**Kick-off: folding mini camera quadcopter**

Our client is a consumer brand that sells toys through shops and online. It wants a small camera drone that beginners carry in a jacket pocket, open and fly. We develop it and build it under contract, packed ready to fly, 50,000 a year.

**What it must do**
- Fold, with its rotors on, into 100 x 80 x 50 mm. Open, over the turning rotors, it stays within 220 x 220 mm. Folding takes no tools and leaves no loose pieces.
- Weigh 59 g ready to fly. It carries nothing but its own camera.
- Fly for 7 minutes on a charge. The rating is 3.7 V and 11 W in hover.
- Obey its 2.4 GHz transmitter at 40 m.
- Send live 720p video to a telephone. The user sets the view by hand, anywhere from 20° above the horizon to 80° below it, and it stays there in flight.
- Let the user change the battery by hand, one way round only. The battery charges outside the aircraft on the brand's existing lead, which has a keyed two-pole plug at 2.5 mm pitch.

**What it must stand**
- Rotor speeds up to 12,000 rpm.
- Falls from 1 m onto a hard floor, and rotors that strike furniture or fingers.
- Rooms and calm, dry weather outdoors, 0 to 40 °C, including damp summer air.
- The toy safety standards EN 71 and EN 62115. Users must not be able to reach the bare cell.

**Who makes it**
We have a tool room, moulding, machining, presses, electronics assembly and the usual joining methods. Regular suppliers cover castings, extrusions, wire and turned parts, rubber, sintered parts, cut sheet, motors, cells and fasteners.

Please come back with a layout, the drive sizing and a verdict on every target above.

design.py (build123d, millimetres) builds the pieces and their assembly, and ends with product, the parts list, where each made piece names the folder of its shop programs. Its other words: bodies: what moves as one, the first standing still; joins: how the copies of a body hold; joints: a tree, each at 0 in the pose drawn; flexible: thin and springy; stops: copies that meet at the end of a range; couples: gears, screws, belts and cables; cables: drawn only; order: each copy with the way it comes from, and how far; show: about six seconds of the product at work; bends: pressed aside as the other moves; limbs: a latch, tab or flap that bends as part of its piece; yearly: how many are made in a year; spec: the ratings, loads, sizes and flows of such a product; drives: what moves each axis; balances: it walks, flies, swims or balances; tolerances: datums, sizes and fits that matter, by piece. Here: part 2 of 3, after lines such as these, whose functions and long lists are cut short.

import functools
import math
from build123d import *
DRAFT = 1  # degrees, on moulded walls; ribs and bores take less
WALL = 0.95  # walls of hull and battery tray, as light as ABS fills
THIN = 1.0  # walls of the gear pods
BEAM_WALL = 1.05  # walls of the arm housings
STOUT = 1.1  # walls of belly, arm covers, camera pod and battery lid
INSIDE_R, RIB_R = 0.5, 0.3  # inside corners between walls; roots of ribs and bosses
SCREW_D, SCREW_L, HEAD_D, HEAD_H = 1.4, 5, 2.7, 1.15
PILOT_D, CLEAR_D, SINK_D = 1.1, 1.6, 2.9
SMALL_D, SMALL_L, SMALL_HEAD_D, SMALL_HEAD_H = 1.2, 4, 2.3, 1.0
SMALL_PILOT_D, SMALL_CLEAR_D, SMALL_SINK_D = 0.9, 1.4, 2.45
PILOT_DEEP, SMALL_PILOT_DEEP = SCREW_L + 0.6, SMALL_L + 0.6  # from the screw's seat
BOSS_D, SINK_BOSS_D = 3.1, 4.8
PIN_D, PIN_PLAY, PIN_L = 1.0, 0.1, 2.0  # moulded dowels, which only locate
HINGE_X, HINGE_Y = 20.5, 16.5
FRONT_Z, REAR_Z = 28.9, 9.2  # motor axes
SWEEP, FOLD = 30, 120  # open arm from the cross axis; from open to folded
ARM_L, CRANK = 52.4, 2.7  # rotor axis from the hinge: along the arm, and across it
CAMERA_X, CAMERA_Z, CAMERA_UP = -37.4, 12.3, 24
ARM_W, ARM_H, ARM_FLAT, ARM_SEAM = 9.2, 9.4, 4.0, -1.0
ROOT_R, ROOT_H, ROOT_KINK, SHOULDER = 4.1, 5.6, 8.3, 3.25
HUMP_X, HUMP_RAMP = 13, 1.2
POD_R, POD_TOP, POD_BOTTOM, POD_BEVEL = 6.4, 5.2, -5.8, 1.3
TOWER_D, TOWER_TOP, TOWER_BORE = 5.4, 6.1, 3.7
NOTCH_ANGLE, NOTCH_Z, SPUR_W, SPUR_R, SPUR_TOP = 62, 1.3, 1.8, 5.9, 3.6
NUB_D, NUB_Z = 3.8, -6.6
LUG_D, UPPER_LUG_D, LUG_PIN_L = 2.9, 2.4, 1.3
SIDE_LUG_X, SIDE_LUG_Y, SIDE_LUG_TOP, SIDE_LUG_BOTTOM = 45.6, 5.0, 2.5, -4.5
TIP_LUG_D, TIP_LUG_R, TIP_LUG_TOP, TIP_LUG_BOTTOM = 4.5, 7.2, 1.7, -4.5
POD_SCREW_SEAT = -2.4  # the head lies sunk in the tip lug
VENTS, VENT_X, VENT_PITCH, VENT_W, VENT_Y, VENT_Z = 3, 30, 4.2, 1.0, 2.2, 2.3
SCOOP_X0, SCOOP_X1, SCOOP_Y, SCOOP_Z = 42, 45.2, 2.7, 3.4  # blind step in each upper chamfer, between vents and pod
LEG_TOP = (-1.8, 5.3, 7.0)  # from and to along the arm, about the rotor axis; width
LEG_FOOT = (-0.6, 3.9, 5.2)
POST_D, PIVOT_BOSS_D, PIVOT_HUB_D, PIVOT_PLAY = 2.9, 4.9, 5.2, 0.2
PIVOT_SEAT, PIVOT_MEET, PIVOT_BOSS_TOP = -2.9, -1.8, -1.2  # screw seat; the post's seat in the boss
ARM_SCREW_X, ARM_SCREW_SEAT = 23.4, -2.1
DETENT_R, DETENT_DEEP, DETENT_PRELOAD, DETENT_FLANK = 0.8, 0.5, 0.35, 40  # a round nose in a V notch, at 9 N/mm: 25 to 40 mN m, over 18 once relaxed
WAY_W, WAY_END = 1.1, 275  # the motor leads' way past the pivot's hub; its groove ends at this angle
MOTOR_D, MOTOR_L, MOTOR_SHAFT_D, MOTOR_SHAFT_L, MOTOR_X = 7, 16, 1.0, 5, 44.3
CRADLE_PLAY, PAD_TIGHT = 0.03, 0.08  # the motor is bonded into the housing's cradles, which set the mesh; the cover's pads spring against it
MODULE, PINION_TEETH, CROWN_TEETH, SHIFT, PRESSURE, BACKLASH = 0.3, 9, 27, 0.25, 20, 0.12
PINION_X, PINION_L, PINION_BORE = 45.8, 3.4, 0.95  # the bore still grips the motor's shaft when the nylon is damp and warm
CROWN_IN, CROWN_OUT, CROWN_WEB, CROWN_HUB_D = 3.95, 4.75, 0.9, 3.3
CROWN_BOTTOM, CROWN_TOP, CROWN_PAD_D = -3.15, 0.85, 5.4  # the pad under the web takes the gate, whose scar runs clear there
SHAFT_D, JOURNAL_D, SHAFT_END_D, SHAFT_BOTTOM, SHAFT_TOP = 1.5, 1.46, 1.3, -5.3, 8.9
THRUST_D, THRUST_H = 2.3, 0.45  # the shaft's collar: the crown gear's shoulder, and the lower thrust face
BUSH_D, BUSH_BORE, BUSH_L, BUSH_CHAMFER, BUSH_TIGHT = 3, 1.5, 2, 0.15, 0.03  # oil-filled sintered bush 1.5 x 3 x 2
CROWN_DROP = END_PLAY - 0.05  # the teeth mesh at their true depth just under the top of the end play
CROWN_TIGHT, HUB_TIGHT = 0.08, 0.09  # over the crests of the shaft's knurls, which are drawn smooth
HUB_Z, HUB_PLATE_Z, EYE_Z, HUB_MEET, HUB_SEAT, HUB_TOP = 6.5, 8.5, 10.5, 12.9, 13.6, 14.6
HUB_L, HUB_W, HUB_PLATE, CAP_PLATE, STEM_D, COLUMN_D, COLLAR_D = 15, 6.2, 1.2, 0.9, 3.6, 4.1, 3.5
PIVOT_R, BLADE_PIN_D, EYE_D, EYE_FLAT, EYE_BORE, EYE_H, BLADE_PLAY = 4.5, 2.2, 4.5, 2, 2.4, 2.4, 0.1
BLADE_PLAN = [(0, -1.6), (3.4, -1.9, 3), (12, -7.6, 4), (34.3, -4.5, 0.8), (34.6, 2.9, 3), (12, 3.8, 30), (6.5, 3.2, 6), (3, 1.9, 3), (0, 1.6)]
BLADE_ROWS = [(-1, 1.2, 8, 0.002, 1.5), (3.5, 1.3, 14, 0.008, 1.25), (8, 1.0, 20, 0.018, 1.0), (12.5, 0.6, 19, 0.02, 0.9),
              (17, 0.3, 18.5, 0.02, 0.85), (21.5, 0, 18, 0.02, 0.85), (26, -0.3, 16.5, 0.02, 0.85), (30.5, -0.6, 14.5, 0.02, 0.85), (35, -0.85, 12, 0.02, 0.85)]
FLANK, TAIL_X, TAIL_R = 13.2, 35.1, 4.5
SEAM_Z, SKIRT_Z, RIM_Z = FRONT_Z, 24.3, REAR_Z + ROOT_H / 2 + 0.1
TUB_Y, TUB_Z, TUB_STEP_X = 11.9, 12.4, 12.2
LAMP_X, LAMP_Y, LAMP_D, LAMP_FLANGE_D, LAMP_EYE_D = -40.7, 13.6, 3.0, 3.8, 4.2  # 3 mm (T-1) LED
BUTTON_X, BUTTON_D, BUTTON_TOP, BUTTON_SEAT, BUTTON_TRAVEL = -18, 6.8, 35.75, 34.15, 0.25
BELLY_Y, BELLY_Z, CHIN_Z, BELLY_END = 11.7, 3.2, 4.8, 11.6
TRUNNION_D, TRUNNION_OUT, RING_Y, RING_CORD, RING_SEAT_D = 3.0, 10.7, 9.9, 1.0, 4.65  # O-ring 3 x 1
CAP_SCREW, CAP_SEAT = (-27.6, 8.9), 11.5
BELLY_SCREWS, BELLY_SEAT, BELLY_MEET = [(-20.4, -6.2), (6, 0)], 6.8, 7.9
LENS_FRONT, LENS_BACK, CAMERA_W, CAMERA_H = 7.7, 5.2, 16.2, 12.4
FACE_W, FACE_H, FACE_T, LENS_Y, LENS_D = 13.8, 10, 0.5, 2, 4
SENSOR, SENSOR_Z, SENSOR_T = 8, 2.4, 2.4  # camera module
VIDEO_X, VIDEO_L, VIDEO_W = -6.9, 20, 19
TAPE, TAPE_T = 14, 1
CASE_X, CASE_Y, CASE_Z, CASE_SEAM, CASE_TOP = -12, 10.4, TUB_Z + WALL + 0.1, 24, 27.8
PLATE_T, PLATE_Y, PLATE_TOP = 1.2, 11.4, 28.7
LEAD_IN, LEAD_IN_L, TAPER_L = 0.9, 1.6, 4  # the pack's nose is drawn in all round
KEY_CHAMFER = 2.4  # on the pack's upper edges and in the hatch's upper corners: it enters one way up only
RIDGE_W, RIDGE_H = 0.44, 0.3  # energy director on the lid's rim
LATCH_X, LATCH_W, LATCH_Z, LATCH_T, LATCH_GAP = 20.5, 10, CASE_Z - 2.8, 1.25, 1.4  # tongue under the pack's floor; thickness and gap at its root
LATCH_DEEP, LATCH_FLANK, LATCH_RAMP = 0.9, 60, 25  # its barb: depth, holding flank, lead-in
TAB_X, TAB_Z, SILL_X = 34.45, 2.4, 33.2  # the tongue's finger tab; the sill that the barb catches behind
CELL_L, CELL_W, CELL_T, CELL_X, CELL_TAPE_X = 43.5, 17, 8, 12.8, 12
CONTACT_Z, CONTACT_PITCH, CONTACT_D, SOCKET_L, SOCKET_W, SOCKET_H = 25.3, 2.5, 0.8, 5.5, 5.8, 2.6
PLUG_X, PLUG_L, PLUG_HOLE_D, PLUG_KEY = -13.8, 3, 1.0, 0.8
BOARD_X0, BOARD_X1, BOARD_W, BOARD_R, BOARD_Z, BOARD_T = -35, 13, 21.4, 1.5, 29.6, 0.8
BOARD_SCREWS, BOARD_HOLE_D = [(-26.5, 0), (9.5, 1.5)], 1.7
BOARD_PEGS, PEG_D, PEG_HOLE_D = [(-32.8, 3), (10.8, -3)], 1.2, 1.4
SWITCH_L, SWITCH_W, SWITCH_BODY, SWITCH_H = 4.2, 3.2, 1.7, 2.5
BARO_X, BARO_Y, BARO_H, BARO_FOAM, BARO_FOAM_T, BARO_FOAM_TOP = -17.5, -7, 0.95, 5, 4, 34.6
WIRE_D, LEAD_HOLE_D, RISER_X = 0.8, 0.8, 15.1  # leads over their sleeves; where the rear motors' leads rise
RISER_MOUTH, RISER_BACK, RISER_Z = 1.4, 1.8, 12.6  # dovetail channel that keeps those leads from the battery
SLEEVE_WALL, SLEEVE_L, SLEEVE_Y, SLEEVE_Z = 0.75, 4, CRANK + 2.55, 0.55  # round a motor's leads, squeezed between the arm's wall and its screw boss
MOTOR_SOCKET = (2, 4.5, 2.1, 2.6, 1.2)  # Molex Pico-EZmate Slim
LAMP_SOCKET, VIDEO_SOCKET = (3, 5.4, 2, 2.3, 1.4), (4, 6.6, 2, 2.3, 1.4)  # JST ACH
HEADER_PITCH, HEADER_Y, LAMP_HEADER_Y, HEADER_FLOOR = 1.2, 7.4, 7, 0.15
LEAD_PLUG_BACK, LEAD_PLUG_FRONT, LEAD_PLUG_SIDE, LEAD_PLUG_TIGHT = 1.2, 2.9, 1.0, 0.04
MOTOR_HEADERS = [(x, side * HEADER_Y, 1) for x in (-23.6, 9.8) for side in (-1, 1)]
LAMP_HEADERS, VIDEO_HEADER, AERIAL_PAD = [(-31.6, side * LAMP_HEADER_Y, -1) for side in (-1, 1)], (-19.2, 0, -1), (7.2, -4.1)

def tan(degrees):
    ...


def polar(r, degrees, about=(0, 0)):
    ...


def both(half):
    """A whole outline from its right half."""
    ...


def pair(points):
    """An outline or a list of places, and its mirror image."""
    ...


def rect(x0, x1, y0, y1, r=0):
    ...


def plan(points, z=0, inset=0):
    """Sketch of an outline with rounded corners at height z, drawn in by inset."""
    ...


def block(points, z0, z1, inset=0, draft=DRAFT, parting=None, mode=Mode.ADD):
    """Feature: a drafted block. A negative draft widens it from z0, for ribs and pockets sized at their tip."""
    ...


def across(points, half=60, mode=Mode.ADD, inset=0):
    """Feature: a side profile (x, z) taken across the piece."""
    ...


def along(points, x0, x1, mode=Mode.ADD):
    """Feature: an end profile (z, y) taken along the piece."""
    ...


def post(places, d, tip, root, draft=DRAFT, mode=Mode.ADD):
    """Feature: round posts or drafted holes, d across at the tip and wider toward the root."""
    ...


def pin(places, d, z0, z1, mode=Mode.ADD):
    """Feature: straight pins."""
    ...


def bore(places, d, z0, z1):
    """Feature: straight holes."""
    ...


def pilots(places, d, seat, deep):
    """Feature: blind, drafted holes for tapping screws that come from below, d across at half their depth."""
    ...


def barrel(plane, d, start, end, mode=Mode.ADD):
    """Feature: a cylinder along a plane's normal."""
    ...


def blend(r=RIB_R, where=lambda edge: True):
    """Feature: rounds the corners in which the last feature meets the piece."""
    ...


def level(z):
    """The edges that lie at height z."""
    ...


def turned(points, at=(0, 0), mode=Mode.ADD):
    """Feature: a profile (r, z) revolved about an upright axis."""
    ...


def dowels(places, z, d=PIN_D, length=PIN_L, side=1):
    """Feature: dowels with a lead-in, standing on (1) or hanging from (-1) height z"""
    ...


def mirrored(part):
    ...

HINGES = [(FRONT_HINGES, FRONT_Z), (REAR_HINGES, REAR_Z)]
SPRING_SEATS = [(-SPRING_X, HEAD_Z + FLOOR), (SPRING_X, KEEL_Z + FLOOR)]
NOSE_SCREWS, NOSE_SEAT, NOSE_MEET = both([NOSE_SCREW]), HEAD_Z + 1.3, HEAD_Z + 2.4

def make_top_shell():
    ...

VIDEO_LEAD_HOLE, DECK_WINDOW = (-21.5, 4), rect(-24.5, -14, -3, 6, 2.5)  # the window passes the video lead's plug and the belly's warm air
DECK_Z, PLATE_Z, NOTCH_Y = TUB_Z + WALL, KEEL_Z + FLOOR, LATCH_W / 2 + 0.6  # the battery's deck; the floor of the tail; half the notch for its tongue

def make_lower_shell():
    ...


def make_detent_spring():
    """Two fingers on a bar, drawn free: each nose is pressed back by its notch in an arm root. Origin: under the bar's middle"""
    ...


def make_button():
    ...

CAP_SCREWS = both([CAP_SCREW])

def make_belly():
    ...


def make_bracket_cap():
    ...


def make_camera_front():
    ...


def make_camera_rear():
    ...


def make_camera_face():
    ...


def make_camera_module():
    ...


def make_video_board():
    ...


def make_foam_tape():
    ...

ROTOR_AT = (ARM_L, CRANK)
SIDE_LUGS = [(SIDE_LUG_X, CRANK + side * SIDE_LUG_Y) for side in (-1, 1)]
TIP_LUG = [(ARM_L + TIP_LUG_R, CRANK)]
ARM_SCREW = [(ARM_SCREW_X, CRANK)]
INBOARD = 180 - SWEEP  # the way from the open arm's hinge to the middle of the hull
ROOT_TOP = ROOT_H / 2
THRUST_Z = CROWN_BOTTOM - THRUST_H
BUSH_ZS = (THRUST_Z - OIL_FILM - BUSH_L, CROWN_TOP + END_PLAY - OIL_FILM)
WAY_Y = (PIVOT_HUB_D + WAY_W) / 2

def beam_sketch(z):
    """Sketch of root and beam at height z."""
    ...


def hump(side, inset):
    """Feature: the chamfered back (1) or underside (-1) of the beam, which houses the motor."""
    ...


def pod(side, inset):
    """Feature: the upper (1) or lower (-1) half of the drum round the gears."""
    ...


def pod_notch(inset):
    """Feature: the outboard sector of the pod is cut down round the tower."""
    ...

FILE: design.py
@functools.cache
def arm_room(side):
    """The room in the housing (1) or the cover (-1), open at the seam"""
    wall = BEAM_WALL if side > 0 else STOUT
    low, high = CRANK - ARM_W / 2 + wall, CRANK + ARM_W / 2 - wall
    with BuildPart() as room:
        pod(side, THIN)
        if side > 0:
            pod_notch(THIN)
            # The leads run straight past the pivot's hub into the hull; as the arm folds they wind onto the hub, in this groove
            edge = WAY_Y + WAY_W / 2
            groove = [(0.7, edge), (-0.9, edge), (-1.6, edge + 0.5), (-7, edge + 0.5), polar(9, 200), polar(9, 240), polar(7, WAY_END), polar(1.5, WAY_END), (0.5, 1.5), (3.6, 1.5), (3.6, low - 0.9)]
            block([(HUMP_X + 3, low), (HUMP_X + 3, high), (1.2, high), *groove, (ROOT_KINK - 0.15, low)], ARM_SEAM, ROOT_TOP - THIN)
        block(rect(HUMP_X + 1.2 * wall - 0.06, ARM_L - 2 * wall + 0.06, low, high), ARM_SEAM, side * (ROOT_TOP - 0.5 * wall))
        hump(side, wall)
    return room.part


def motor_ribs(side):
    """Feature: two cradles (1) or flat pads (-1) and two end stops for the motor, cut from an arm's room"""
    rear, front = VENT_X + VENT_PITCH / 2, VENT_X + 2.5 * VENT_PITCH
    for x0, x1 in ((rear - THIN / 2, rear + THIN / 2), (front - THIN / 2, MOTOR_X + 0.1 + STOUT if side > 0 else front + THIN / 2)):
        block(rect(x0, x1, CRANK - 5, CRANK + 5), 1.8 if side > 0 else PAD_TIGHT - MOTOR_D / 2, side * 5, draft=0, mode=Mode.SUBTRACT)
    for x in (MOTOR_X - MOTOR_L - 0.1 - STOUT, MOTOR_X + 0.1):
        block(rect(x, x + STOUT, CRANK - 5, CRANK + 5), side * 2.5, side * 5, draft=0, mode=Mode.SUBTRACT)
    if side > 0:
        barrel(Plane((0, CRANK, 0), (0, 1, 0), (1, 0, 0)), MOTOR_D + CRADLE_PLAY, MOTOR_X - MOTOR_L + 1, MOTOR_X + 0.1)


def vents(side):
    for k in range(VENTS):
        for way in (-1, 1):
            x = VENT_X + k * VENT_PITCH
            block(rect(x - VENT_W / 2, x + VENT_W / 2, CRANK + way * VENT_Y, CRANK + way * (ARM_W / 2 + 0.1)), side * VENT_Z, side * 5, draft=0, mode=Mode.SUBTRACT)


def lugs(tip_end, side_end, side_d):
    for places, d, end, edge in ((TIP_LUG, TIP_LUG_D, tip_end, 0.2), (SIDE_LUGS, side_d, side_end, 0.4)):
        for at in places:
            turned([(0, ARM_SEAM), (d / 2, ARM_SEAM), (d / 2 - abs(end - ARM_SEAM) * tan(DRAFT), end, edge), (0, end)], at)


@functools.cache
def make_arm_housing():
    """For the front right and the rear left arm."""
    with BuildPart() as room:
        add(arm_room(1))
        motor_ribs(1)
        post([ROTOR_AT], TOWER_D - 0.1, BUSH_ZS[1] + 0.2, 6, 0.6, Mode.SUBTRACT)
        pin([(0, 0)], PIVOT_HUB_D, ARM_SEAM, 3, Mode.SUBTRACT)
        for y, end in ((WAY_Y - (WAY_W + THIN) / 2 - 0.1, ARM_SCREW_X), (WAY_Y + (WAY_W + THIN) / 2 + 0.05, HUMP_X + 2)):  # ribs carry the root's bending and flank the leads
            block(rect(0, end, y - THIN / 2, y + THIN / 2), ARM_SEAM, 5, draft=-0.6, mode=Mode.SUBTRACT)
        post(ARM_SCREW, BOSS_D, ARM_SEAM, 5, mode=Mode.SUBTRACT)
    with BuildPart() as housing:
        loft([beam_sketch(ARM_SEAM), beam_sketch(ROOT_TOP)], ruled=True)
        hump(1, 0)
        pod(1, 0)
        pod_notch(0)
        turned([(0, 1), (TOWER_D / 2 + 0.09, 1), (TOWER_D / 2, TOWER_TOP, 0.4), (0, TOWER_TOP)], ROTOR_AT)
        block(rect(ARM_L + 2, ARM_L + SPUR_R, CRANK - SPUR_W / 2, CRANK + SPUR_W / 2, 0.6), 1, SPUR_TOP)
        lugs(TIP_LUG_TOP, SIDE_LUG_TOP, UPPER_LUG_D)
        add(room.part, mode=Mode.SUBTRACT)
        vents(1)
        for way in (-1, 1):
            block(rect(SCOOP_X0, SCOOP_X1, CRANK + way * SCOOP_Y, CRANK + way * ARM_W / 2), SCOOP_Z, ARM_H / 2, draft=-3, mode=Mode.SUBTRACT)
        turned([(0, 0), (TOWER_BORE / 2 + 0.25, 0), (TOWER_BORE / 2, BUSH_ZS[1] + 0.2), ((BUSH_D - BUSH_TIGHT) / 2, BUSH_ZS[1] + 0.2), ((BUSH_D - BUSH_TIGHT) / 2, BUSH_ZS[1] + BUSH_L),
                (SHAFT_D / 2 + 0.4, BUSH_ZS[1] + BUSH_L), (SHAFT_D / 2 + 0.4, 7), (0, 7)], ROTOR_AT, Mode.SUBTRACT)
        bore([(0, 0)], POST_D + PIVOT_PLAY, -2, 4)
        pilots(ARM_SCREW, PILOT_D, ARM_SCREW_SEAT, PILOT_DEEP)
        bore(TIP_LUG, SMALL_PILOT_D, ARM_SEAM, 3)
        dowels(SIDE_LUGS, ARM_SEAM, length=LUG_PIN_L, side=-1)
    return housing.part


def arm_sink(mode):
    post(ARM_SCREW, SINK_D, ARM_SCREW_SEAT, -ARM_H / 2 - 0.1, mode=mode)
    post(TIP_LUG, SMALL_SINK_D, POD_SCREW_SEAT, POD_BOTTOM, 0.6, mode)


@functools.cache
def make_rear_cover():
    """For the rear left arm."""
    with BuildPart() as room:
        add(arm_room(-1))
        motor_ribs(-1)
        pin([ROTOR_AT], BUSH_D + 2 * THIN, -7, BUSH_ZS[0] + BUSH_L - 0.2, Mode.SUBTRACT)
        post(ARM_SCREW, SINK_BOSS_D, ARM_SEAM, -5, mode=Mode.SUBTRACT)
        turned([(0, ARM_SEAM), (TIP_LUG_D / 2 - 0.12, ARM_SEAM), (TIP_LUG_D / 2 - 0.08, CROWN_BOTTOM), (TIP_LUG_D / 2 + 0.8, POD_BOTTOM), (0, POD_BOTTOM)], TIP_LUG[0], Mode.SUBTRACT)
        for outline in (rect(HUMP_X, ARM_SCREW_X, CRANK - STOUT / 2, CRANK + STOUT / 2), rect(ARM_SCREW_X - STOUT / 2, ARM_SCREW_X + STOUT / 2, CRANK - 5, CRANK + 5)):
            block(outline, ARM_SEAM - 0.1, -5, draft=-0.6, mode=Mode.SUBTRACT)  # ribs tie the boss to root and walls
    with BuildPart() as cover:
        loft([beam_sketch(ARM_SEAM), beam_sketch(-ROOT_TOP)], ruled=True)
        hump(-1, 0)
        pod(-1, 0)
        turned([(0, -5), (NUB_D / 2 + 0.9, -5), (NUB_D / 2 + 0.9, POD_BOTTOM), (NUB_D / 2 - 0.4, NUB_Z, 0.8), (0, NUB_Z)], ROTOR_AT)
        lugs(TIP_LUG_BOTTOM, SIDE_LUG_BOTTOM, LUG_D)
        add(room.part, mode=Mode.SUBTRACT)
        vents(-1)
        bore([ROTOR_AT], BUSH_D - BUSH_TIGHT, BUSH_ZS[0], 0)
        bore([(0, 0)], PIVOT_BOSS_D + PIVOT_PLAY, -4, 0)
        apex = ROOT_R - DETENT_DEEP + DETENT_R * (1 - 1 / math.cos(math.radians(DETENT_FLANK)))
        for turn in (0, FOLD):  # detent notches: open, folded
            block([polar(side * depth / tan(DETENT_FLANK), INBOARD + turn + 90, polar(apex + depth, INBOARD + turn)) for side, depth in ((-1, 0.15), (-1, 1), (1, 1), (1, 0.15))], -4, 0, draft=0, mode=Mode.SUBTRACT)
        arm_sink(Mode.SUBTRACT)
        bore(ARM_SCREW, CLEAR_D, -5, 0)
        bore(TIP_LUG, SMALL_CLEAR_D, -5, 0)
        post(SIDE_LUGS, PIN_D + PIN_PLAY / 2, ARM_SEAM - LUG_PIN_L - 0.3, ARM_SEAM, 0.6, Mode.SUBTRACT)
    return cover.part


@functools.cache
def make_front_cover():
    """For the front right arm: the rear cover with a leg, a channel that is open toward the hull."""
    with BuildPart() as leg:
        loft([plan([(ARM_L + x0, CRANK - w / 2, 0.3), (ARM_L + x1, CRANK - w / 2 + 0.3, 1.2), (ARM_L + x1, CRANK + w / 2 - 0.3, 1.2), (ARM_L + x0, CRANK + w / 2, 0.3)], z)
              for (x0, x1, w), z in ((LEG_TOP, POD_BOTTOM + 0.9), (LEG_FOOT, -FRONT_Z))], ruled=True)
        fillet(leg.faces().sort_by(Axis.Z)[0].edges(), 0.25)
        block(rect(ARM_L - 6, ARM_L + LEG_FOOT[1] - 1.1, CRANK - 1.3, CRANK + 1.3, 0.5), -FRONT_Z, NUB_Z, draft=0.6, mode=Mode.SUBTRACT)
        bore([ROTOR_AT], BUSH_D - BUSH_TIGHT, BUSH_ZS[0], 0)
    with BuildPart() as cover:
        add(make_rear_cover())
        add(leg.part)
    return cover.part


def make_arm_housing_mirrored():
    return mirrored(make_arm_housing())


def make_front_cover_mirrored():
    return mirrored(make_front_cover())


def make_rear_cover_mirrored():
    return mirrored(make_rear_cover())


# ---------------------------------------------------------------- rotor drive

PINION_R = MODULE * PINION_TEETH / 2
PINION_TIP, PINION_ROOT = PINION_R + MODULE * (1 + SHIFT), PINION_R - MODULE * (1.35 - SHIFT)
PINION_BASE = PINION_R * math.cos(math.radians(PRESSURE))
RATIO = CROWN_TEETH / PINION_TEETH
CROWN_TIP_Z, CROWN_ROOT_Z = -PINION_ROOT - 0.4 * MODULE - CROWN_DROP, -PINION_TIP - 0.4 * MODULE - CROWN_DROP


def pinion_half_angle(r):
    """Half the angle that a pinion tooth takes at radius r, in radians."""
    involute = lambda radius: math.tan(a := math.acos(min(PINION_BASE / radius, 1))) - a
    return (math.pi / 2 + 2 * SHIFT * tan(PRESSURE)) / PINION_TEETH + involute(PINION_R) - involute(r)


def make_pinion():
    """Involute pinion, standing on z = 0, a tooth toward +x."""
    radii = (PINION_BASE, (PINION_BASE + PINION_TIP) / 2, PINION_TIP)
    with BuildPart() as pinion:
        with BuildSketch():
            with BuildLine():
                for k in range(PINION_TEETH):
                    at = lambda r, side, step=0: polar(r, 360 * (k + step) / PINION_TEETH + side * math.degrees(pinion_half_angle(r)))
                    Line(at(PINION_ROOT, -1), at(PINION_BASE, -1))
                    ThreePointArc(*[at(r, -1) for r in radii])
                    Line(at(PINION_TIP, -1), at(PINION_TIP, 1))
                    ThreePointArc(*[at(r, 1) for r in radii[::-1]])
                    Polyline(at(PINION_BASE, 1), at(PINION_ROOT, 1), at(PINION_ROOT, -1, 1))
            make_face()
        extrude(amount=PINION_L)
        turned([(0, 0), (PINION_BORE / 2 + 0.15, 0), (PINION_BORE / 2, 0.3), (PINION_BORE / 2, PINION_L), (0, PINION_L)], mode=Mode.SUBTRACT)
    return pinion.part


def crown_gap(radius):
    """Sketch of a gap between the crown gear's teeth at that radius: the rack that the pinion rolls on there."""
    rolling = radius / RATIO
    angle = math.acos(min(PINION_BASE / rolling, 0.985))
    at_rolling = rolling * pinion_half_angle(PINION_BASE / math.cos(angle)) + BACKLASH / 2
    half = lambda z: at_rolling + (z + CROWN_DROP + rolling) * math.tan(angle)
    top = CROWN_TIP_Z + 0.02
    return Plane((radius, 0, 0), (0, 1, 0), (1, 0, 0)) * plan([(-half(CROWN_ROOT_Z), CROWN_ROOT_Z), (half(CROWN_ROOT_Z), CROWN_ROOT_Z), (half(top), top), (-half(top), top)])


def make_crown_gear():
    """Teeth up, a gap toward -x; z as in the arm."""
    hole, hub, under = (SHAFT_D - CROWN_TIGHT) / 2, CROWN_HUB_D / 2, CROWN_ROOT_Z - 0.1 - CROWN_WEB
    with BuildPart() as gap:
        loft([crown_gap(r) for r in (CROWN_IN - 0.1, (CROWN_IN + CROWN_OUT) / 2, CROWN_OUT + 0.05)], ruled=True)
    with BuildPart() as gear:
        turned([(hole, CROWN_BOTTOM + 0.3), (hole + 0.15, CROWN_BOTTOM), (CROWN_PAD_D / 2, CROWN_BOTTOM), (CROWN_PAD_D / 2, under), (CROWN_OUT, under), (CROWN_OUT, CROWN_TIP_Z), (CROWN_IN, CROWN_TIP_Z), (CROWN_IN, CROWN_ROOT_Z - 0.1),
                (hub + 0.05, CROWN_ROOT_Z - 0.1), (hub, CROWN_TOP), (hole, CROWN_TOP)])
        with PolarLocations(0, CROWN_TEETH, 180):
            add(gap.part, mode=Mode.SUBTRACT)
    return gear.part

SHAFT_PROFILE = [(0, SHAFT_BOTTOM), (JOURNAL_D / 2 - 0.15, SHAFT_BOTTOM), (JOURNAL_D / 2, SHAFT_BOTTOM + 0.3), (JOURNAL_D / 2, THRUST_Z), (THRUST_D / 2, THRUST_Z), (THRUST_D / 2, CROWN_BOTTOM),
                 (SHAFT_D / 2, CROWN_BOTTOM), (SHAFT_D / 2, CROWN_TOP - 0.4), (JOURNAL_D / 2, CROWN_TOP - 0.3), (JOURNAL_D / 2, HUB_Z - 0.2), (SHAFT_END_D / 2, HUB_Z),
                 (SHAFT_END_D / 2, SHAFT_TOP - 0.3), (SHAFT_END_D / 2 - 0.15, SHAFT_TOP), (0, SHAFT_TOP)]
KNURLS = [(CROWN_BOTTOM + 0.6, CROWN_TOP - 0.5), (HUB_Z + 0.3, SHAFT_TOP - 0.4)]  # under the crown gear and the hub


def make_rotor_shaft():
    with BuildPart() as shaft:
        turned(SHAFT_PROFILE)
    return shaft.part


def make_bush():
    with BuildPart() as bush:
        Cylinder(BUSH_D / 2, BUSH_L, align=(Align.CENTER, Align.CENTER, Align.MIN))
        chamfer(bush.edges().filter_by(GeomType.CIRCLE), BUSH_CHAMFER)
        Hole(BUSH_BORE / 2)
    return bush.part


def make_motor_can():
    with BuildPart() as can:
        Cylinder(MOTOR_D / 2, MOTOR_L, align=(Align.CENTER, Align.CENTER, Align.MAX))
        fillet(can.edges().group_by(Axis.Z)[-1], 0.4)
        pin([(0, 0)], 2.5, 0, 0.5)  # nose of the front bearing
        bore([(0, 0)], MOTOR_D - 1, -MOTOR_L, 0.4 - MOTOR_L)  # the brush cap lies inside the rim
        bore([(0, 0)], MOTOR_SHAFT_D + 0.06, 2 - MOTOR_L, 1)
    return can.part


def make_lead_sleeve():
    """A round tube, drawn flattened onto its two leads."""
    with BuildPart() as sleeve:
        with BuildSketch(Plane.YZ):
            SlotOverall(2 * WIRE_D + 2 * SLEEVE_WALL, WIRE_D + 2 * SLEEVE_WALL, rotation=90)
            SlotOverall(2 * WIRE_D, WIRE_D, rotation=90, mode=Mode.SUBTRACT)
        extrude(amount=SLEEVE_L / 2, both=True)
    return sleeve.part


def make_motor_shaft():
    with BuildPart() as shaft:
        pin([(0, 0)], MOTOR_SHAFT_D, 3 - MOTOR_L, MOTOR_SHAFT_L)
        chamfer(shaft.edges().group_by(Axis.Z)[-1], 0.1)
    return shaft.part


# ---------------------------------------------------------------- rotor

BLADE_PIVOTS = [(PIVOT_R, 0), (-PIVOT_R, 0)]
PIN_END = HUB_PLATE_Z - 0.5


def make_hub_base():
    with BuildPart() as base:
        with BuildSketch(Plane.XY.offset(HUB_PLATE_Z)):
            SlotOverall(HUB_L, HUB_W)
        extrude(amount=HUB_PLATE)
        post([(0, 0)], STEM_D, HUB_Z, HUB_PLATE_Z)
        post([(0, 0)], COLUMN_D - 0.1, HUB_MEET, HUB_PLATE_Z + HUB_PLATE)
        pin(BLADE_PIVOTS, COLLAR_D + 0.3, HUB_PLATE_Z, EYE_Z - BLADE_PLAY)
        pin(BLADE_PIVOTS, COLLAR_D + 0.9, HUB_PLATE_Z - 0.8, HUB_PLATE_Z)
        bore(BLADE_PIVOTS, BLADE_PIN_D + 0.1, HUB_Z, EYE_Z)
        bore([(0, 0)], SMALL_PILOT_D, HUB_Z, HUB_MEET)
        hole = (SHAFT_END_D - HUB_TIGHT) / 2
        turned([(0, HUB_Z), (hole + 0.15, HUB_Z), (hole, HUB_Z + 0.3), (hole, SHAFT_TOP), (0, SHAFT_TOP)], mode=Mode.SUBTRACT)
    return base.part


def make_hub_cap():
    with BuildPart() as cap:
        with BuildSketch(Plane.XY.offset(HUB_TOP - CAP_PLATE)):
            SlotOverall(HUB_L, HUB_W)
        extrude(amount=CAP_PLATE)
        fillet(cap.faces().sort_by(Axis.Z)[-1].edges(), 0.3)
        pin([(0, 0)], COLUMN_D, HUB_MEET, HUB_TOP - CAP_PLATE)
        pin(BLADE_PIVOTS, COLLAR_D, EYE_Z + EYE_H + BLADE_PLAY, HUB_TOP - CAP_PLATE)
        pin(BLADE_PIVOTS, BLADE_PIN_D, PIN_END, HUB_TOP - CAP_PLATE)
        chamfer(cap.edges().filter_by(GeomType.CIRCLE).group_by(Axis.Z)[0], 0.3)
        bore([(0, 0)], SMALL_SINK_D, HUB_SEAT, HUB_TOP)
        bore([(0, 0)], SMALL_CLEAR_D, HUB_MEET, HUB_TOP)
    return cap.part


def blade_line(row, lift):
    """Three points of a blade section, trailing edge first; lift 1 on the back, -1 on the face, 0 midway."""
    x, z, pitch, camber, thick = row
    return [(x, y, z + y * tan(pitch) - camber * y * y + lift * thick / 2 * share) for y, share in ((-9, 0.8), (-1, 1), (5, 0.85))]


@functools.cache
def make_blade():
    """Turns counter-clockwise, seen from above. Origin: the underside of its eye."""
    sections = []
    for row in BLADE_ROWS:
        back, face = blade_line(row, 1), blade_line(row, -1)
        sections.append(Face(Wire([Edge.make_three_point_arc(*back), Edge.make_line(back[2], face[2]), Edge.make_three_point_arc(*face[::-1]), Edge.make_line(face[0], back[0])])))
    with BuildPart() as blade:
        loft(sections)
        extrude(plan(BLADE_PLAN, -8), 14, mode=Mode.INTERSECT)
        pin([(0, 0)], EYE_D, 0, EYE_H)
        bore([(0, 0)], EYE_BORE, -1, EYE_H + 1)
        block(rect(-EYE_D, -EYE_FLAT, -EYE_D, EYE_D), -1, EYE_H + 1, draft=0, mode=Mode.SUBTRACT)  # flat for the gate
    return blade.part


def make_blade_mirrored():
    return mirrored(make_blade())


# ---------------------------------------------------------------- battery and electrics

CASE_END = TAIL_X + 0.05
CASE_NOSE = [(CASE_X, CASE_Y - LEAD_IN - 0.1, 2), (CASE_X + TAPER_L, CASE_Y, 6)]
SOCKET_X = CASE_X - 0.1
LATCH_END = CASE_END + PLATE_T - 0.15
BARB_X = SILL_X + 0.08  # where the barb's holding flank leaves the tongue


def case_plan(end, r=0):
    return both([*CASE_NOSE, (end, CASE_Y, r)])


def lead_in(z, side, deep, inset=0):
    """Feature: the chamfer on the upper (1) or lower (-1) edge of the pack's nose."""
    slope = LEAD_IN / LEAD_IN_L
    across([(CASE_X - 1, z - side * (deep + slope)), (CASE_X + deep / slope + 1, z + side * slope), (CASE_X - 1, z + side * slope)], mode=Mode.SUBTRACT, inset=-inset)


def tray_hollow(wall):
    """Feature: what lies inside the tray's walls and floor."""
    block(case_plan(CASE_END + wall, 2), CASE_SEAM, CASE_Z + wall, wall)
    lead_in(CASE_Z, -1, LEAD_IN, wall)


def tray_room():
    with BuildPart() as room:
        tray_hollow(WALL)
        fillet(level(CASE_Z + WALL).sort_by(Axis.X)[0], 3 * INSIDE_R)
        fillet(room.edges().filter_by(lambda e: e.bounding_box().max.Z < CASE_SEAM - 1), INSIDE_R)
    return room.part


def tongue_half(x):
    return LATCH_W / 2 - (LATCH_END - x) * tan(0.6)


def latch_gap(end):
    """The gap between the tray's floor and its tongue, which widens toward the tail."""
    low, sections = LATCH_Z + LATCH_T, []
    for x in (LATCH_X, end):
        more = (x - LATCH_X) * (CASE_Z - low - LATCH_GAP) / (CASE_END - LATCH_X)
        sections.append(Plane.YZ.offset(x) * plan(rect(-tongue_half(x), tongue_half(x), low - more, low + LATCH_GAP + more)))
    with BuildPart() as gap:
        loft(sections, ruled=True)
        fillet(gap.edges().filter_by(Axis.Y).group_by(Axis.X)[0], INSIDE_R + 0.1)
    return gap.part


def make_battery_tray():
    """The catch is a tongue under the closed floor, which is its back stop. A finger pulls its tab aft, which lifts the barb and draws the pack out"""
    plate = rect(CASE_END, CASE_END + PLATE_T, -PLATE_Y, PLATE_Y, 0.4)
    with BuildPart() as latch:
        block(both([(LATCH_X - 2.2, 2.5), (LATCH_X - 1, tongue_half(LATCH_X - 1)), (LATCH_END, LATCH_W / 2)]), CASE_Z + 0.1, LATCH_Z, draft=0)
        across([(LATCH_X - 2.3, LATCH_Z - 0.1), (LATCH_X - 2.3, LATCH_Z + 1), (LATCH_X - 0.4, LATCH_Z - 0.1)], mode=Mode.SUBTRACT)  # rides over the sill
        heel = BARB_X - LATCH_DEEP / tan(LATCH_FLANK)
        across([(BARB_X, LATCH_Z), (heel, LATCH_Z - LATCH_DEEP), (heel - 0.4, LATCH_Z - LATCH_DEEP), (heel - 0.4 - LATCH_DEEP / tan(LATCH_RAMP), LATCH_Z)], LATCH_W / 2 - 0.5)
        block(rect(TAB_X, LATCH_END, 0.1 - LATCH_W / 2, LATCH_W / 2 - 0.1), LATCH_Z, TAB_Z, draft=0.6)
        fillet(level(LATCH_Z).filter_by(lambda e: abs(e.center().X - TAB_X) < 0.01), RIB_R)
        fillet(latch.faces().sort_by(Axis.Z)[0].edges().filter_by(Axis.X), 1.5)
    with BuildPart() as tray:
        block(case_plan(CASE_END + 0.5), CASE_SEAM, CASE_Z)
        lead_in(CASE_Z, -1, LEAD_IN)
        block(plate, CASE_SEAM, RIM_Z + 0.1, draft=0.6)
        blend(RIB_R, lambda e: e.center().Z < CASE_SEAM - 1)
        block(plate, CASE_SEAM, PLATE_TOP, draft=0.6)
        block(rect(CASE_END - 1, CASE_END + 2, -NOTCH_Y, NOTCH_Y), CASE_Z, RIM_Z, draft=-DRAFT, mode=Mode.SUBTRACT)
        add(tray_room(), mode=Mode.SUBTRACT)
        add(latch.part)
        add(latch_gap(CASE_END + 3), mode=Mode.SUBTRACT)
    return tray.part


def key_chamfers(inset=0):
    """Feature: the chamfers along the lid's upper edges."""
    for outline in pair([(CASE_TOP - KEY_CHAMFER - 1, CASE_Y + 1), (CASE_TOP + 1, CASE_Y - KEY_CHAMFER - 1), (CASE_TOP + 1, CASE_Y + 1)]):
        along([(z, y - math.copysign(inset * math.sqrt(2), y)) for z, y in outline], CASE_X - 1, CASE_END + 4, Mode.SUBTRACT)


def lid_room():
    with BuildPart() as room:
        block(case_plan(CASE_END + 3), CASE_SEAM, CASE_TOP - STOUT, STOUT)
        key_chamfers(STOUT)
        fillet(level(CASE_TOP - STOUT).filter_by(Axis.X), 3 * INSIDE_R)
        fillet(room.edges().filter_by(lambda e: e.bounding_box().min.Z > CASE_SEAM + 0.1 and e.center().X < CASE_END), STOUT / 2)
        block(rect(CASE_X - 2, CASE_X + 2, -SOCKET_W / 2 - 0.2, SOCKET_W / 2 + 0.2), CASE_SEAM, CASE_TOP - STOUT, draft=3)
    return room.part


def make_battery_lid():
    """Four tabs set it on the tray, and a rib holds the socket. Welded ultrasonically: the ridge on its rim is drawn as moulded, and melts into the tray's rim"""
    with BuildPart() as ridge:
        block(case_plan(CASE_END - 0.05), CASE_SEAM, CASE_SEAM - RIDGE_H, (WALL - RIDGE_W) / 2, 30)
        block(case_plan(CASE_END + 3), CASE_SEAM, CASE_SEAM - RIDGE_H, (WALL + RIDGE_W) / 2, -30, mode=Mode.SUBTRACT)
        block(rect(CASE_X - 1, CASE_X + 2, -SOCKET_W / 2 - 1, SOCKET_W / 2 + 1), CASE_SEAM, CASE_SEAM - 1, draft=0, mode=Mode.SUBTRACT)
    with BuildPart() as lid:
        block(case_plan(CASE_END - 0.05), CASE_SEAM, CASE_TOP)
        add(lid_room(), mode=Mode.SUBTRACT)
        for x in (CASE_X + TAPER_L + 2, CASE_END - 4):
            for outline in pair(rect(x - STOUT / 2, x + STOUT / 2, CASE_Y - WALL - 1.3, CASE_Y - WALL - 0.05)):
                block(outline, CASE_SEAM - 0.5, CASE_TOP - 0.5, draft=-0.6)
            for outline in pair(rect(x - STOUT / 2, x + STOUT / 2, CASE_Y - WALL - 0.5, CASE_Y - 0.4)):
                block(outline, CASE_SEAM, CASE_TOP - 0.5, draft=-0.6, parting=CASE_SEAM - 0.5)
        block(rect(SOCKET_X + SOCKET_L + 0.05, SOCKET_X + SOCKET_L + 0.05 + STOUT, -1, 1), CASE_SEAM, CASE_TOP - 0.5, draft=0)
        key_chamfers()
        lead_in(CASE_TOP, 1, LEAD_IN - 0.3)
        add(ridge.part)
    return lid.part


def make_cell():
    with BuildPart() as cell:
        Box(CELL_L, CELL_W, CELL_T, align=(Align.CENTER, Align.CENTER, Align.MIN))
        fillet(cell.edges().filter_by(Axis.X), 1.5)
        block(rect(-CELL_L / 2 - 1, -CELL_L / 2 + 4.5, -CELL_W, CELL_W), 4.5, CELL_T + 1, draft=0, mode=Mode.SUBTRACT)  # terrace of the protection board
    return cell.part


CONTACTS = [Plane((0, side * CONTACT_PITCH / 2, CONTACT_Z), (0, 1, 0), (1, 0, 0)) for side in (-1, 1)]


KEY_Y, KEY_Z = SOCKET_W / 2 - PLUG_KEY, CASE_SEAM + SOCKET_H - PLUG_KEY  # the plug's key enters a cut corner of the socket before the pins do


def make_battery_socket():
    with BuildPart() as socket:
        block(rect(SOCKET_X, SOCKET_X + SOCKET_L, -SOCKET_W / 2, SOCKET_W / 2), CASE_SEAM, CASE_SEAM + SOCKET_H, draft=0)
        block(rect(CASE_X + STOUT + 0.1, CASE_X + STOUT + 0.9, -SOCKET_W / 2 - 1, SOCKET_W / 2 + 1), CASE_SEAM, CASE_SEAM + SOCKET_H, draft=0)  # flange
        block(rect(SOCKET_X - 1, SOCKET_X + SOCKET_L - 0.6, KEY_Y - 0.1, SOCKET_W / 2 + 1), KEY_Z - 0.1, CASE_TOP, draft=0, mode=Mode.SUBTRACT)
        for plane in CONTACTS:
            barrel(plane, CONTACT_D + 0.04, SOCKET_X - 1, SOCKET_X + SOCKET_L - 0.8, Mode.SUBTRACT)
            with Locations(plane.offset(SOCKET_X + 0.3)):
                Cone(CONTACT_D / 2 + 0.6, CONTACT_D / 2 + 0.02, 0.6, mode=Mode.SUBTRACT)  # funnel
    return socket.part


PLUG_LEGS = [(PLUG_X, side * CONTACT_PITCH / 2) for side in (-1, 1)]


def make_battery_plug():
    with BuildPart() as plug:
        block(rect(PLUG_X - PLUG_L / 2, PLUG_X + PLUG_L / 2, -SOCKET_W / 2, SOCKET_W / 2), CASE_SEAM, BOARD_Z, draft=0)
        block(rect(PLUG_X, SOCKET_X + SOCKET_L - 0.9, KEY_Y + 0.1, SOCKET_W / 2 - 0.1), KEY_Z + 0.1, KEY_Z + PLUG_KEY - 0.1, draft=0)
        pin(PLUG_LEGS, CONTACT_D, BOARD_Z, BOARD_Z + BOARD_T + 0.7)
        for plane in CONTACTS:
            barrel(plane, CONTACT_D, PLUG_X, SOCKET_X + 4)
    return plug.part


def make_flight_board():
    with BuildPart() as board:
        block(rect(BOARD_X0, BOARD_X1, -BOARD_W / 2, BOARD_W / 2, BOARD_R), 0, BOARD_T, draft=0)
        bore(BOARD_SCREWS, BOARD_HOLE_D, 0, BOARD_T)
        bore(BOARD_PEGS, PEG_HOLE_D, 0, BOARD_T)
        bore(PLUG_LEGS, PLUG_HOLE_D, 0, BOARD_T)
        bore([AERIAL_PAD], LEAD_HOLE_D, 0, BOARD_T)
    return board.part


def lead_plug_shape(kind, end, tight, mode):
    """Feature: the plug's housing, with its key on one side."""
    poles, *_, height = kind
    half = HEADER_PITCH * (poles - 1) / 2 + LEAD_PLUG_SIDE - tight / 2
    block([(-LEAD_PLUG_BACK, -half), (end, -half), (end, half), (0.6, half), (0.6, half + 0.3), (-0.4, half + 0.3), (-0.4, half), (-LEAD_PLUG_BACK, half)], -height, -HEADER_FLOOR, draft=0, mode=mode)


def make_lead_socket(kind=MOTOR_SOCKET):
    """Hangs under z = 0, its mouth toward +x; the plug is pressed in from below and held by its friction lock."""
    _, width, back, front, height = kind
    with BuildPart() as socket:
        block(rect(-back, front, -width / 2, width / 2), -height, 0, draft=0)
        lead_plug_shape(kind, front + 1, LEAD_PLUG_TIGHT, Mode.SUBTRACT)
    return socket.part


def make_lead_plug(kind=MOTOR_SOCKET):
    with BuildPart() as plug:
        lead_plug_shape(kind, LEAD_PLUG_FRONT, 0, Mode.ADD)
    return plug.part


def make_lamp_socket():
    return make_lead_socket(LAMP_SOCKET)


def make_lamp_plug():
    return make_lead_plug(LAMP_SOCKET)


def make_video_socket():
    return make_lead_socket(VIDEO_SOCKET)


def make_video_plug():
    return make_lead_plug(VIDEO_SOCKET)


def make_switch_body():
    with BuildPart() as body:
        Box(SWITCH_W, SWITCH_L, SWITCH_BODY, align=(Align.CENTER, Align.CENTER, Align.MIN))
        bore([(0, 0)], 2.1, 0.9 - BUTTON_TRAVEL, SWITCH_BODY)
    return body.part


def make_switch_plunger():
    with BuildPart() as plunger:
        pin([(0, 0)], 2, 0.9, SWITCH_H)
    return plunger.part


def make_barometer():
    with BuildPart() as sensor:
        Box(2, 2.5, BARO_H, align=(Align.CENTER, Align.CENTER, Align.MIN))
        bore([(0, 0.7)], 0.3, BARO_H - 0.2, BARO_H)  # pressure port
    return sensor.part


def make_barometer_foam():
    """Open cells; stuck to the roof, so that no adhesive covers the sensor's port. Drawn free"""
    with BuildPart() as foam:
        with BuildSketch():
            RectangleRounded(BARO_FOAM, BARO_FOAM, 0.8)
        extrude(amount=BARO_FOAM_T)
    return foam.part


def make_lamp():
    with BuildPart() as lamp:
        turned([(0, 0), (LAMP_FLANGE_D / 2, 0), (LAMP_FLANGE_D / 2, 1), (LAMP_D / 2, 1), (LAMP_D / 2, 5.15, 1.4), (0, 5.15)])
        with Locations((-1.25, 0, -2), (1.25, 0, -2)):
            Box(0.5, 0.5, 4)
    return lamp.part


def make_friction_ring():
    with BuildPart() as ring:
        Torus((TRUNNION_D + RING_CORD) / 2, RING_CORD / 2)
    return ring.part


def make_screw(d=SCREW_D, length=SCREW_L, head=HEAD_D, height=HEAD_H):
    with BuildPart() as screw:
        turned([(0, -length), (0.15, -length), (d / 2, 0.8 * d - length), (d / 2, 0), (head / 2, 0), (head / 2, height, 0.45), (0, height)])
        with Locations((0, 0, height)):
            for turn in (0, 90):  # cross recess
                Box(1.5, 0.35, 1.2, rotation=(0, 0, turn), mode=Mode.SUBTRACT)
    return screw.part


def make_small_screw():
    return make_screw(SMALL_D, SMALL_L, SMALL_HEAD_D, SMALL_HEAD_H)


# ---------------------------------------------------------------- places

# Arms: hinge, heading, hand (1: the rotor turns counter-clockwise), and how hub and blades are turned
ARMS = {
    "front left": ((-HINGE_X, -HINGE_Y, FRONT_Z), -90 - SWEEP, -1, -52, (-32, -22)),
    "front right": ((-HINGE_X, HINGE_Y, FRONT_Z), 90 + SWEEP, 1, -6, (0, -26)),
    "rear left": ((HINGE_X, -HINGE_Y, REAR_Z), -90 + SWEEP, 1, -84, (8, 14)),
    "rear right": ((HINGE_X, HINGE_Y, REAR_Z), 90 - SWEEP, -1, -27, (0, 0)),
}
HANDS = {name: arm[2] for name, arm in ARMS.items()}
ARM_AT = {name: Location(hinge, (0, 0, heading)) for name, (hinge, heading, *_) in ARMS.items()}
SHAFT_AT = {name: ARM_AT[name] * Pos(ARM_L, HANDS[name] * CRANK) for name in ARMS}
MOTOR_AT = {name: ARM_AT[name] * Plane((MOTOR_X, HANDS[name] * CRANK, 0), (0, 0, -1), (1, 0, 0)).location for name in ARMS}
HUB_AT = {name: Location(SHAFT_AT[name].position, (0, 0, arm[3])) for name, arm in ARMS.items()}
BLADE_AT = {name: [HUB_AT[name] * Rot(0, 0, 180 * k) * Pos(PIVOT_R, 0, EYE_Z) * Rot(0, 0, swing) for k, swing in enumerate(arm[4])] for name, arm in ARMS.items()}
CAMERA_AT = Pos(CAMERA_X, 0, CAMERA_Z) * Rot(0, CAMERA_UP - 90, 0)
A_ARMS, B_ARMS = ([name for name in ARMS if HANDS[name] == hand] for hand in (1, -1))
UPWARD = Rot(180, 0, 0)  # a screw driven from below
BOARD_TOP = BOARD_Z + BOARD_T
MOTOR_HEADER_AT, LAMP_HEADER_AT, (VIDEO_HEADER_AT,) = ([Pos(x, y, BOARD_Z) * Rot(0, 0, 180 * (facing < 0)) for x, y, facing in places] for places in (MOTOR_HEADERS, LAMP_HEADERS, [VIDEO_HEADER]))

if __name__ == "__main__":
    housing_a, housing_b, blade_a, blade_b = make_arm_housing(), make_arm_housing_mirrored(), make_blade(), make_blade_mirrored()
    can, motor_shaft, pinion, crown, shaft, bush = make_motor_can(), make_motor_shaft(), make_pinion(), make_crown_gear(), make_rotor_shaft(), make_bush()
    hub_base, hub_cap, screw, small_screw, spring = make_hub_base(), make_hub_cap(), make_screw(), make_small_screw(), make_detent_spring()
    lamp, ring, tape, sleeve = make_lamp(), make_friction_ring(), make_foam_tape(), make_lead_sleeve()
    lead_socket, lead_plug, lamp_socket, lamp_plug = make_lead_socket(), make_lead_plug(), make_lamp_socket(), make_lamp_plug()
    assembly = Compound(children=[
        Location() * make_top_shell(),  # Top shell-1
        Location() * make_lower_shell(),  # Lower shell-1
        Location() * make_belly(),  # Belly-1
        Location() * make_bracket_cap(),  # Bracket cap-1
        *[Pos(x, 0, z) * Rot(0, 0, 180 * (x < 0)) * spring for x, z in SPRING_SEATS],  # Detent spring
        Pos(BUTTON_X, 0, BUTTON_SEAT) * make_button(),  # Power button-1
        Pos(0, 0, BOARD_Z) * make_flight_board(),  # Flight board-1
        Pos(BUTTON_X, 0, BOARD_TOP) * make_switch_body(),  # Power switch-1
        Pos(BUTTON_X, 0, BOARD_TOP) * make_switch_plunger(),  # Switch plunger-1
        Pos(BARO_X, BARO_Y, BOARD_TOP) * make_barometer(),  # Barometer-1
        Pos(BARO_X, BARO_Y, BARO_FOAM_TOP - BARO_FOAM_T) * make_barometer_foam(),  # Barometer foam-1
        Location() * make_battery_plug(),  # Battery plug-1
        *[place * lead_socket for place in MOTOR_HEADER_AT],  # Lead socket
        *[place * lead_plug for place in MOTOR_HEADER_AT],  # Lead plug
        *[place * lamp_socket for place in LAMP_HEADER_AT],  # Lamp socket
        *[place * lamp_plug for place in LAMP_HEADER_AT],  # Lamp plug
        VIDEO_HEADER_AT * make_video_socket(),  # Video socket-1
        VIDEO_HEADER_AT * make_video_plug(),  # Video plug-1
        *[Plane((LAMP_X, side * LAMP_Y, SEAM_Z), (0, 1, 0), (-1, 0, 0)).location * lamp for side in (-1, 1)],  # Lamp
        Pos(VIDEO_X, 0, BELLY_Z + STOUT) * tape,  # Foam tape-1
        Pos(VIDEO_X, 0, BELLY_Z + STOUT + TAPE_T) * make_video_board(),  # Video board-1
        CAMERA_AT * make_camera_front(),  # Camera front shell-1
        CAMERA_AT * make_camera_rear(),  # Camera rear shell-1
        CAMERA_AT * Pos(0, 0, LENS_FRONT - FACE_T) * make_camera_face(),  # Camera face-1
        CAMERA_AT * Pos(0, LENS_Y, SENSOR_Z) * make_camera_module(),  # Camera module-1
        *[CAMERA_AT * Pos(0, y, 0) * Rot(90, 0, 0) * ring for y in (-RING_Y, RING_Y)],  # Friction ring
        Location() * make_battery_tray(),  # Battery tray-1
        Location() * make_battery_lid(),  # Battery lid-1
        *[Pos(CELL_X + side * CELL_TAPE_X, 0, CASE_Z + WALL) * tape for side in (-1, 1)],  # Foam tape
        Pos(CELL_X, 0, CASE_Z + WALL + TAPE_T) * make_cell(),  # Battery cell-1
        Location() * make_battery_socket(),  # Battery socket-1
        *[ARM_AT[name] * housing_a for name in A_ARMS],  # Arm housing A
        *[ARM_AT[name] * housing_b for name in B_ARMS],  # Arm housing B
        ARM_AT["front left"] * make_front_cover_mirrored(),  # Front left arm cover-1
        ARM_AT["front right"] * make_front_cover(),  # Front right arm cover-1
        ARM_AT["rear left"] * make_rear_cover(),  # Rear left arm cover-1
        ARM_AT["rear right"] * make_rear_cover_mirrored(),  # Rear right arm cover-1
        *[place * can for place in MOTOR_AT.values()],  # Motor can
        *[place * motor_shaft for place in MOTOR_AT.values()],  # Motor shaft
        *[ARM_AT[name] * Pos(ARM_SCREW_X, HANDS[name] * SLEEVE_Y, SLEEVE_Z) * sleeve for name in ARMS],  # Lead sleeve
        *[place * Pos(0, 0, PINION_X - MOTOR_X) * pinion for place in MOTOR_AT.values()],  # Pinion
        *[place * crown for place in SHAFT_AT.values()],  # Crown gear
        *[place * shaft for place in SHAFT_AT.values()],  # Rotor shaft
        *[place * Pos(0, 0, z) * bush for z in BUSH_ZS for place in SHAFT_AT.values()],  # Bush
        *[place * hub_base for place in HUB_AT.values()],  # Hub base
        *[place * hub_cap for place in HUB_AT.values()],  # Hub cap
        *[place * blade_a for name in A_ARMS for place in BLADE_AT[name]],  # Rotor blade A
        *[place * blade_b for name in B_ARMS for place in BLADE_AT[name]],  # Rotor blade B
        *[place * Pos(0, 0, HUB_SEAT) * small_screw for place in HUB_AT.values()],  # Hub screw
        *[place * Pos(TIP_LUG_R, 0, POD_SCREW_SEAT) * UPWARD * small_screw for place in SHAFT_AT.values()],  # Pod screw
        *[ARM_AT[name] * Pos(ARM_SCREW_X, HANDS[name] * CRANK, ARM_SCREW_SEAT) * UPWARD * screw for name in ARMS],  # Arm screw
        *[Pos(x, y, z + PIVOT_SEAT) * UPWARD * screw for places, z in HINGES for x, y in places],  # Hull screw
        *[Pos(x, y, NOSE_SEAT) * UPWARD * screw for x, y in NOSE_SCREWS],  # Hull screw
        *[Pos(x, y, BOARD_Z) * UPWARD * small_screw for x, y in BOARD_SCREWS],  # Board screw
        *[Pos(x, y, BELLY_SEAT) * UPWARD * screw for x, y in BELLY_SCREWS],  # Belly screw
        *[Pos(x, y, CAP_SEAT) * UPWARD * small_screw for x, y in CAP_SCREWS],  # Bracket screw
    ])


# ---------------------------------------------------------------- product

def point(place, *local):
    return [round(v, 4) for v in (place * Pos(*local)).position]


def way(place, *local):
    return [round(v, 5) for v in ((place * Pos(*local)).position - place.position).normalized()]


def copies(piece, count):
    return [f"{piece}-{k + 1}" for k in range(count)]


UP, DOWN = [0, 0, 1], [0, 0, -1]
ORANGE, BLACK = "#f96d17 plastic", "#1c1c1e plastic"
# Seen from its shaft's end, a motor with red (plus) and blue leads turns clockwise and drives a counter-clockwise rotor (housing A); one with white (plus) and black leads goes into housing B.
# One name stands for two clockwise and two counter-clockwise motors, which come with leads of 90 mm and their plugs crimped on
MOTOR = "coreless motor 7 x 16, shaft 1, 3.7 V, 46000 rpm"
SWITCH = "tactile switch 4.2 x 3.2 x 2.5, surface mount, 1.6 N"
FOLD_END = 121  # the pod meets the hull
BLADE_SWING = (-118, 118)  # just short of where the root meets the hub's column
CAMERA_DOWN = 90
BATTERY_OUT, LATCH_BEND = 49, 5.6


def parts_of(name):
    """The copies in one arm."""
    k, letter = list(ARMS).index(name) + 1, "A" if HANDS[name] > 0 else "B"
    n = (A_ARMS if HANDS[name] > 0 else B_ARMS).index(name) + 1
    named = {piece.lower(): f"{piece}-{k}" for piece in ("Motor can", "Motor shaft", "Pinion", "Crown gear", "Rotor shaft", "Hub base", "Hub cap", "Hub screw", "Arm screw", "Pod screw", "Lead sleeve")}
    return {**named, "housing": f"Arm housing {letter}-{n}", "cover": f"{name.capitalize()} arm cover-1", "lower bush": f"Bush-{k}", "upper bush": f"Bush-{k + 4}",
            "blades": [f"Rotor blade {letter}-{2 * n - 1}", f"Rotor blade {letter}-{2 * n}"], "spring": f"Detent spring-{1 if 'front' in name else 2}"}


def stowed(name):
    """Joint values that lay a rotor's blades back along its arm, clear of the hull."""
    _, heading, hand, hub, swings = ARMS[name]
    turn = hand * (heading + hand * 80 - hub) % 360
    return {f"{name} rotor": turn, f"{name} blade 1": hand * 88 - swings[0], f"{name} blade 2": -hand * 88 - swings[1]}


def into_plug(header, kind, k):
    """The end of the plus (0) or minus (1) lead in that socket's plug."""
    poles, *_, height = kind
    return ["hull", point(header, LEAD_PLUG_FRONT - 0.2, HEADER_PITCH * (poles - 1) * (0.5 - k), -(height + HEADER_FLOOR) / 2 - 0.05), way(header, -1, 0, 0)]

def motor_leads(name):
    """Both leads of a motor: along the arm, past the pivot's hub and through the window. A loop in the hull gives the 6 mm that folding winds onto the hub."""
    (hinge_x, hinge_y, hinge_z), _, hand, *_ = ARMS[name]
    side, body, leads = math.copysign(1, hinge_y), f"{name} arm", []
    on_arm = lambda x, y, z, dx, dy: [body, point(ARM_AT[name], x, hand * y, z), way(ARM_AT[name], dx, hand * dy, 0)]
    on_hull = lambda x, y, z, dx, dy, dz: ["hull", [x, side * y, z], [dx, side * dy, dz]]
    for k, colour in enumerate(("red", "blue") if hand > 0 else ("white", "black")):
        z, end = SLEEVE_Z + WIRE_D * (k - 0.5), into_plug(MOTOR_HEADER_AT[list(ARMS).index(name)], MOTOR_SOCKET, k)
        low, out = WIRE_D * (k - 0.5), side * (0.5 - k)  # height in the groove; 0.5 for the outer lead at the plug
        through = [on_arm(MOTOR_X - MOTOR_L + 0.4, CRANK + 1.6, 2 * (k - 0.5) + 0.4, -1, 0.3), on_arm(ARM_SCREW_X + SLEEVE_L / 2, SLEEVE_Y, z, -1, 0), on_arm(ARM_SCREW_X - SLEEVE_L / 2, SLEEVE_Y, z, -1, 0),
                   on_arm(HUMP_X + 2.5, WAY_Y, low, -1, 0), on_arm(0, WAY_Y, low, -1, 0)]
        if hinge_x < 0:
            through += [on_hull(-21.2 + 0.9 * k, 11.7, hinge_z - 0.3, 0.5, -0.87, 0), on_hull(-17.6 + 0.8 * k, 9 + 0.3 * k, 26.6, 0.4, -0.1, -1), on_hull(-16 + 0.8 * k, 6.3, 22.4 - 0.5 * k, 0.2, -1, 0),
                        on_hull(-16, 4.4 + 1.6 * out, 25.4, -0.2, 0.3, 1)]
        else:
            rise = RISER_X + WIRE_D * out
            through += [on_hull(21.1, 11.7, hinge_z + low, -0.5, -0.87, 0), on_hull(17.6, 7.6, hinge_z - 1.4 + low, -1, -0.1, -0.2), on_hull(rise - 0.4, 9.6, hinge_z - 0.4 + low, -0.2, 0.8, 0.7),
                        on_hull(rise, 11.5, RISER_Z + 0.5, 0, 0, 1), on_hull(rise, 11.3, CASE_TOP - 1.6, 0, 0, 1), on_hull(rise - 0.1, 9 + out, BOARD_Z - 0.5, -0.3, -1, 0.1)]
        leads.append({"d": WIRE_D, "finish": f"{colour} plastic", "through": [*through, end]})
    return leads


def lamp_leads(side):
    """Both leads of a lamp, with a loop of slack in the nose."""
    leads = []
    for k, colour in enumerate(("red", "black")):
        leg, end = LAMP_Y + 1.25 - 2.5 * k, into_plug(LAMP_HEADER_AT[side > 0], LAMP_SOCKET, k)
        leads.append({"d": 0.4, "finish": f"{colour} plastic", "through": [
            ["hull", [LAMP_X + 4, side * leg, SEAM_Z], [1, -side * 0.6, 0.3]], ["hull", [-35.6 - 0.5 * k, side * (11.6 - k), SEAM_Z + 1.3], [-0.5, -side, 0.3]],
            ["hull", [-41 + 0.6 * k, side * 5.5, SEAM_Z + 0.5], [-0.2, -side, -0.6]], ["hull", [-38.6, side * (4 + 0.6 * k), SEAM_Z - 1.2], [1, side * 0.6, 0]], end]})
    return leads


def video_leads():
    """Both leads of the video board. Their loop ahead of the battery lets the open hull's halves lie side by side."""
    leads, board_top, (hole_x, hole_y) = [], BELLY_Z + STOUT + TAPE_T + 0.8, VIDEO_LEAD_HOLE
    for k, colour in enumerate(("red", "black")):
        on_hull, end = lambda x, y, z, *heading: ["hull", [x, y, z + 0.9 * k], list(heading)], into_plug(VIDEO_HEADER_AT, VIDEO_SOCKET, k)
        leads.append({"d": WIRE_D, "finish": f"{colour} plastic", "through": [
            ["hull", [VIDEO_X - VIDEO_L / 2 + 1.5, 5.5 + 2 * k, board_top - 0.1], [-0.3, 0, 1]], ["hull", [hole_x + 0.5 - k, hole_y, TUB_Z + 0.5], [-0.2, 0, 1]],
            on_hull(-24, -1, 16, 0, -1, 0), on_hull(-19, -7.5, 15.5, 1, 0, 0), on_hull(-14.2, 0, 16, 0, 1, 0), on_hull(-19, 7.5, 18, -1, 0, 0.2), on_hull(-23.5, 1, 19, 0, -1, 0.1), on_hull(-19.5, -3.6, 19.5, 1, 0, 0),
            on_hull(-19.5, 1.5, 21, -1, 0, 0.3), ["hull", [-24.7, end[1][1], 26], UP], end]})
    return leads


CELL_TAPES = copies("Foam tape", 3)[1:]
SOCKETS, PLUGS = ([*copies(f"Lead {half}", len(MOTOR_HEADERS)), *copies(f"Lamp {half}", len(LAMP_HEADERS)), f"Video {half}-1"] for half in ("socket", "plug"))
bodies = {"hull": [], "camera": ["Camera front shell-1", "Camera rear shell-1", "Camera face-1", "Camera module-1", *copies("Friction ring", 2)],
          "battery": ["Battery tray-1", "Battery lid-1", *CELL_TAPES, "Battery cell-1", "Battery socket-1"], "button": ["Power button-1", "Switch plunger-1"]}
joins = [["Battery plug-1", "Flight board-1", "solder"], ["Power switch-1", "Flight board-1", "solder"], ["Barometer-1", "Flight board-1", "solder"], ["Barometer foam-1", "Top shell-1", "glue"],
         ["Foam tape-1", "Belly-1", "glue"], ["Video board-1", "Foam tape-1", "glue"], *[[tape, other, "glue"] for tape in CELL_TAPES for other in ("Battery tray-1", "Battery cell-1")],
         ["Battery lid-1", "Battery tray-1", "weld"], ["Camera rear shell-1", "Camera front shell-1", "glue"], ["Camera face-1", "Camera front shell-1", "glue"], ["Camera module-1", "Camera front shell-1", "glue"]]
joins += [[spring, "Lower shell-1", "press"] for spring in copies("Detent spring", 2)]
joins += [join for socket, plug in zip(SOCKETS, PLUGS) for join in ([socket, "Flight board-1", "solder"], [plug, socket, "press"])]
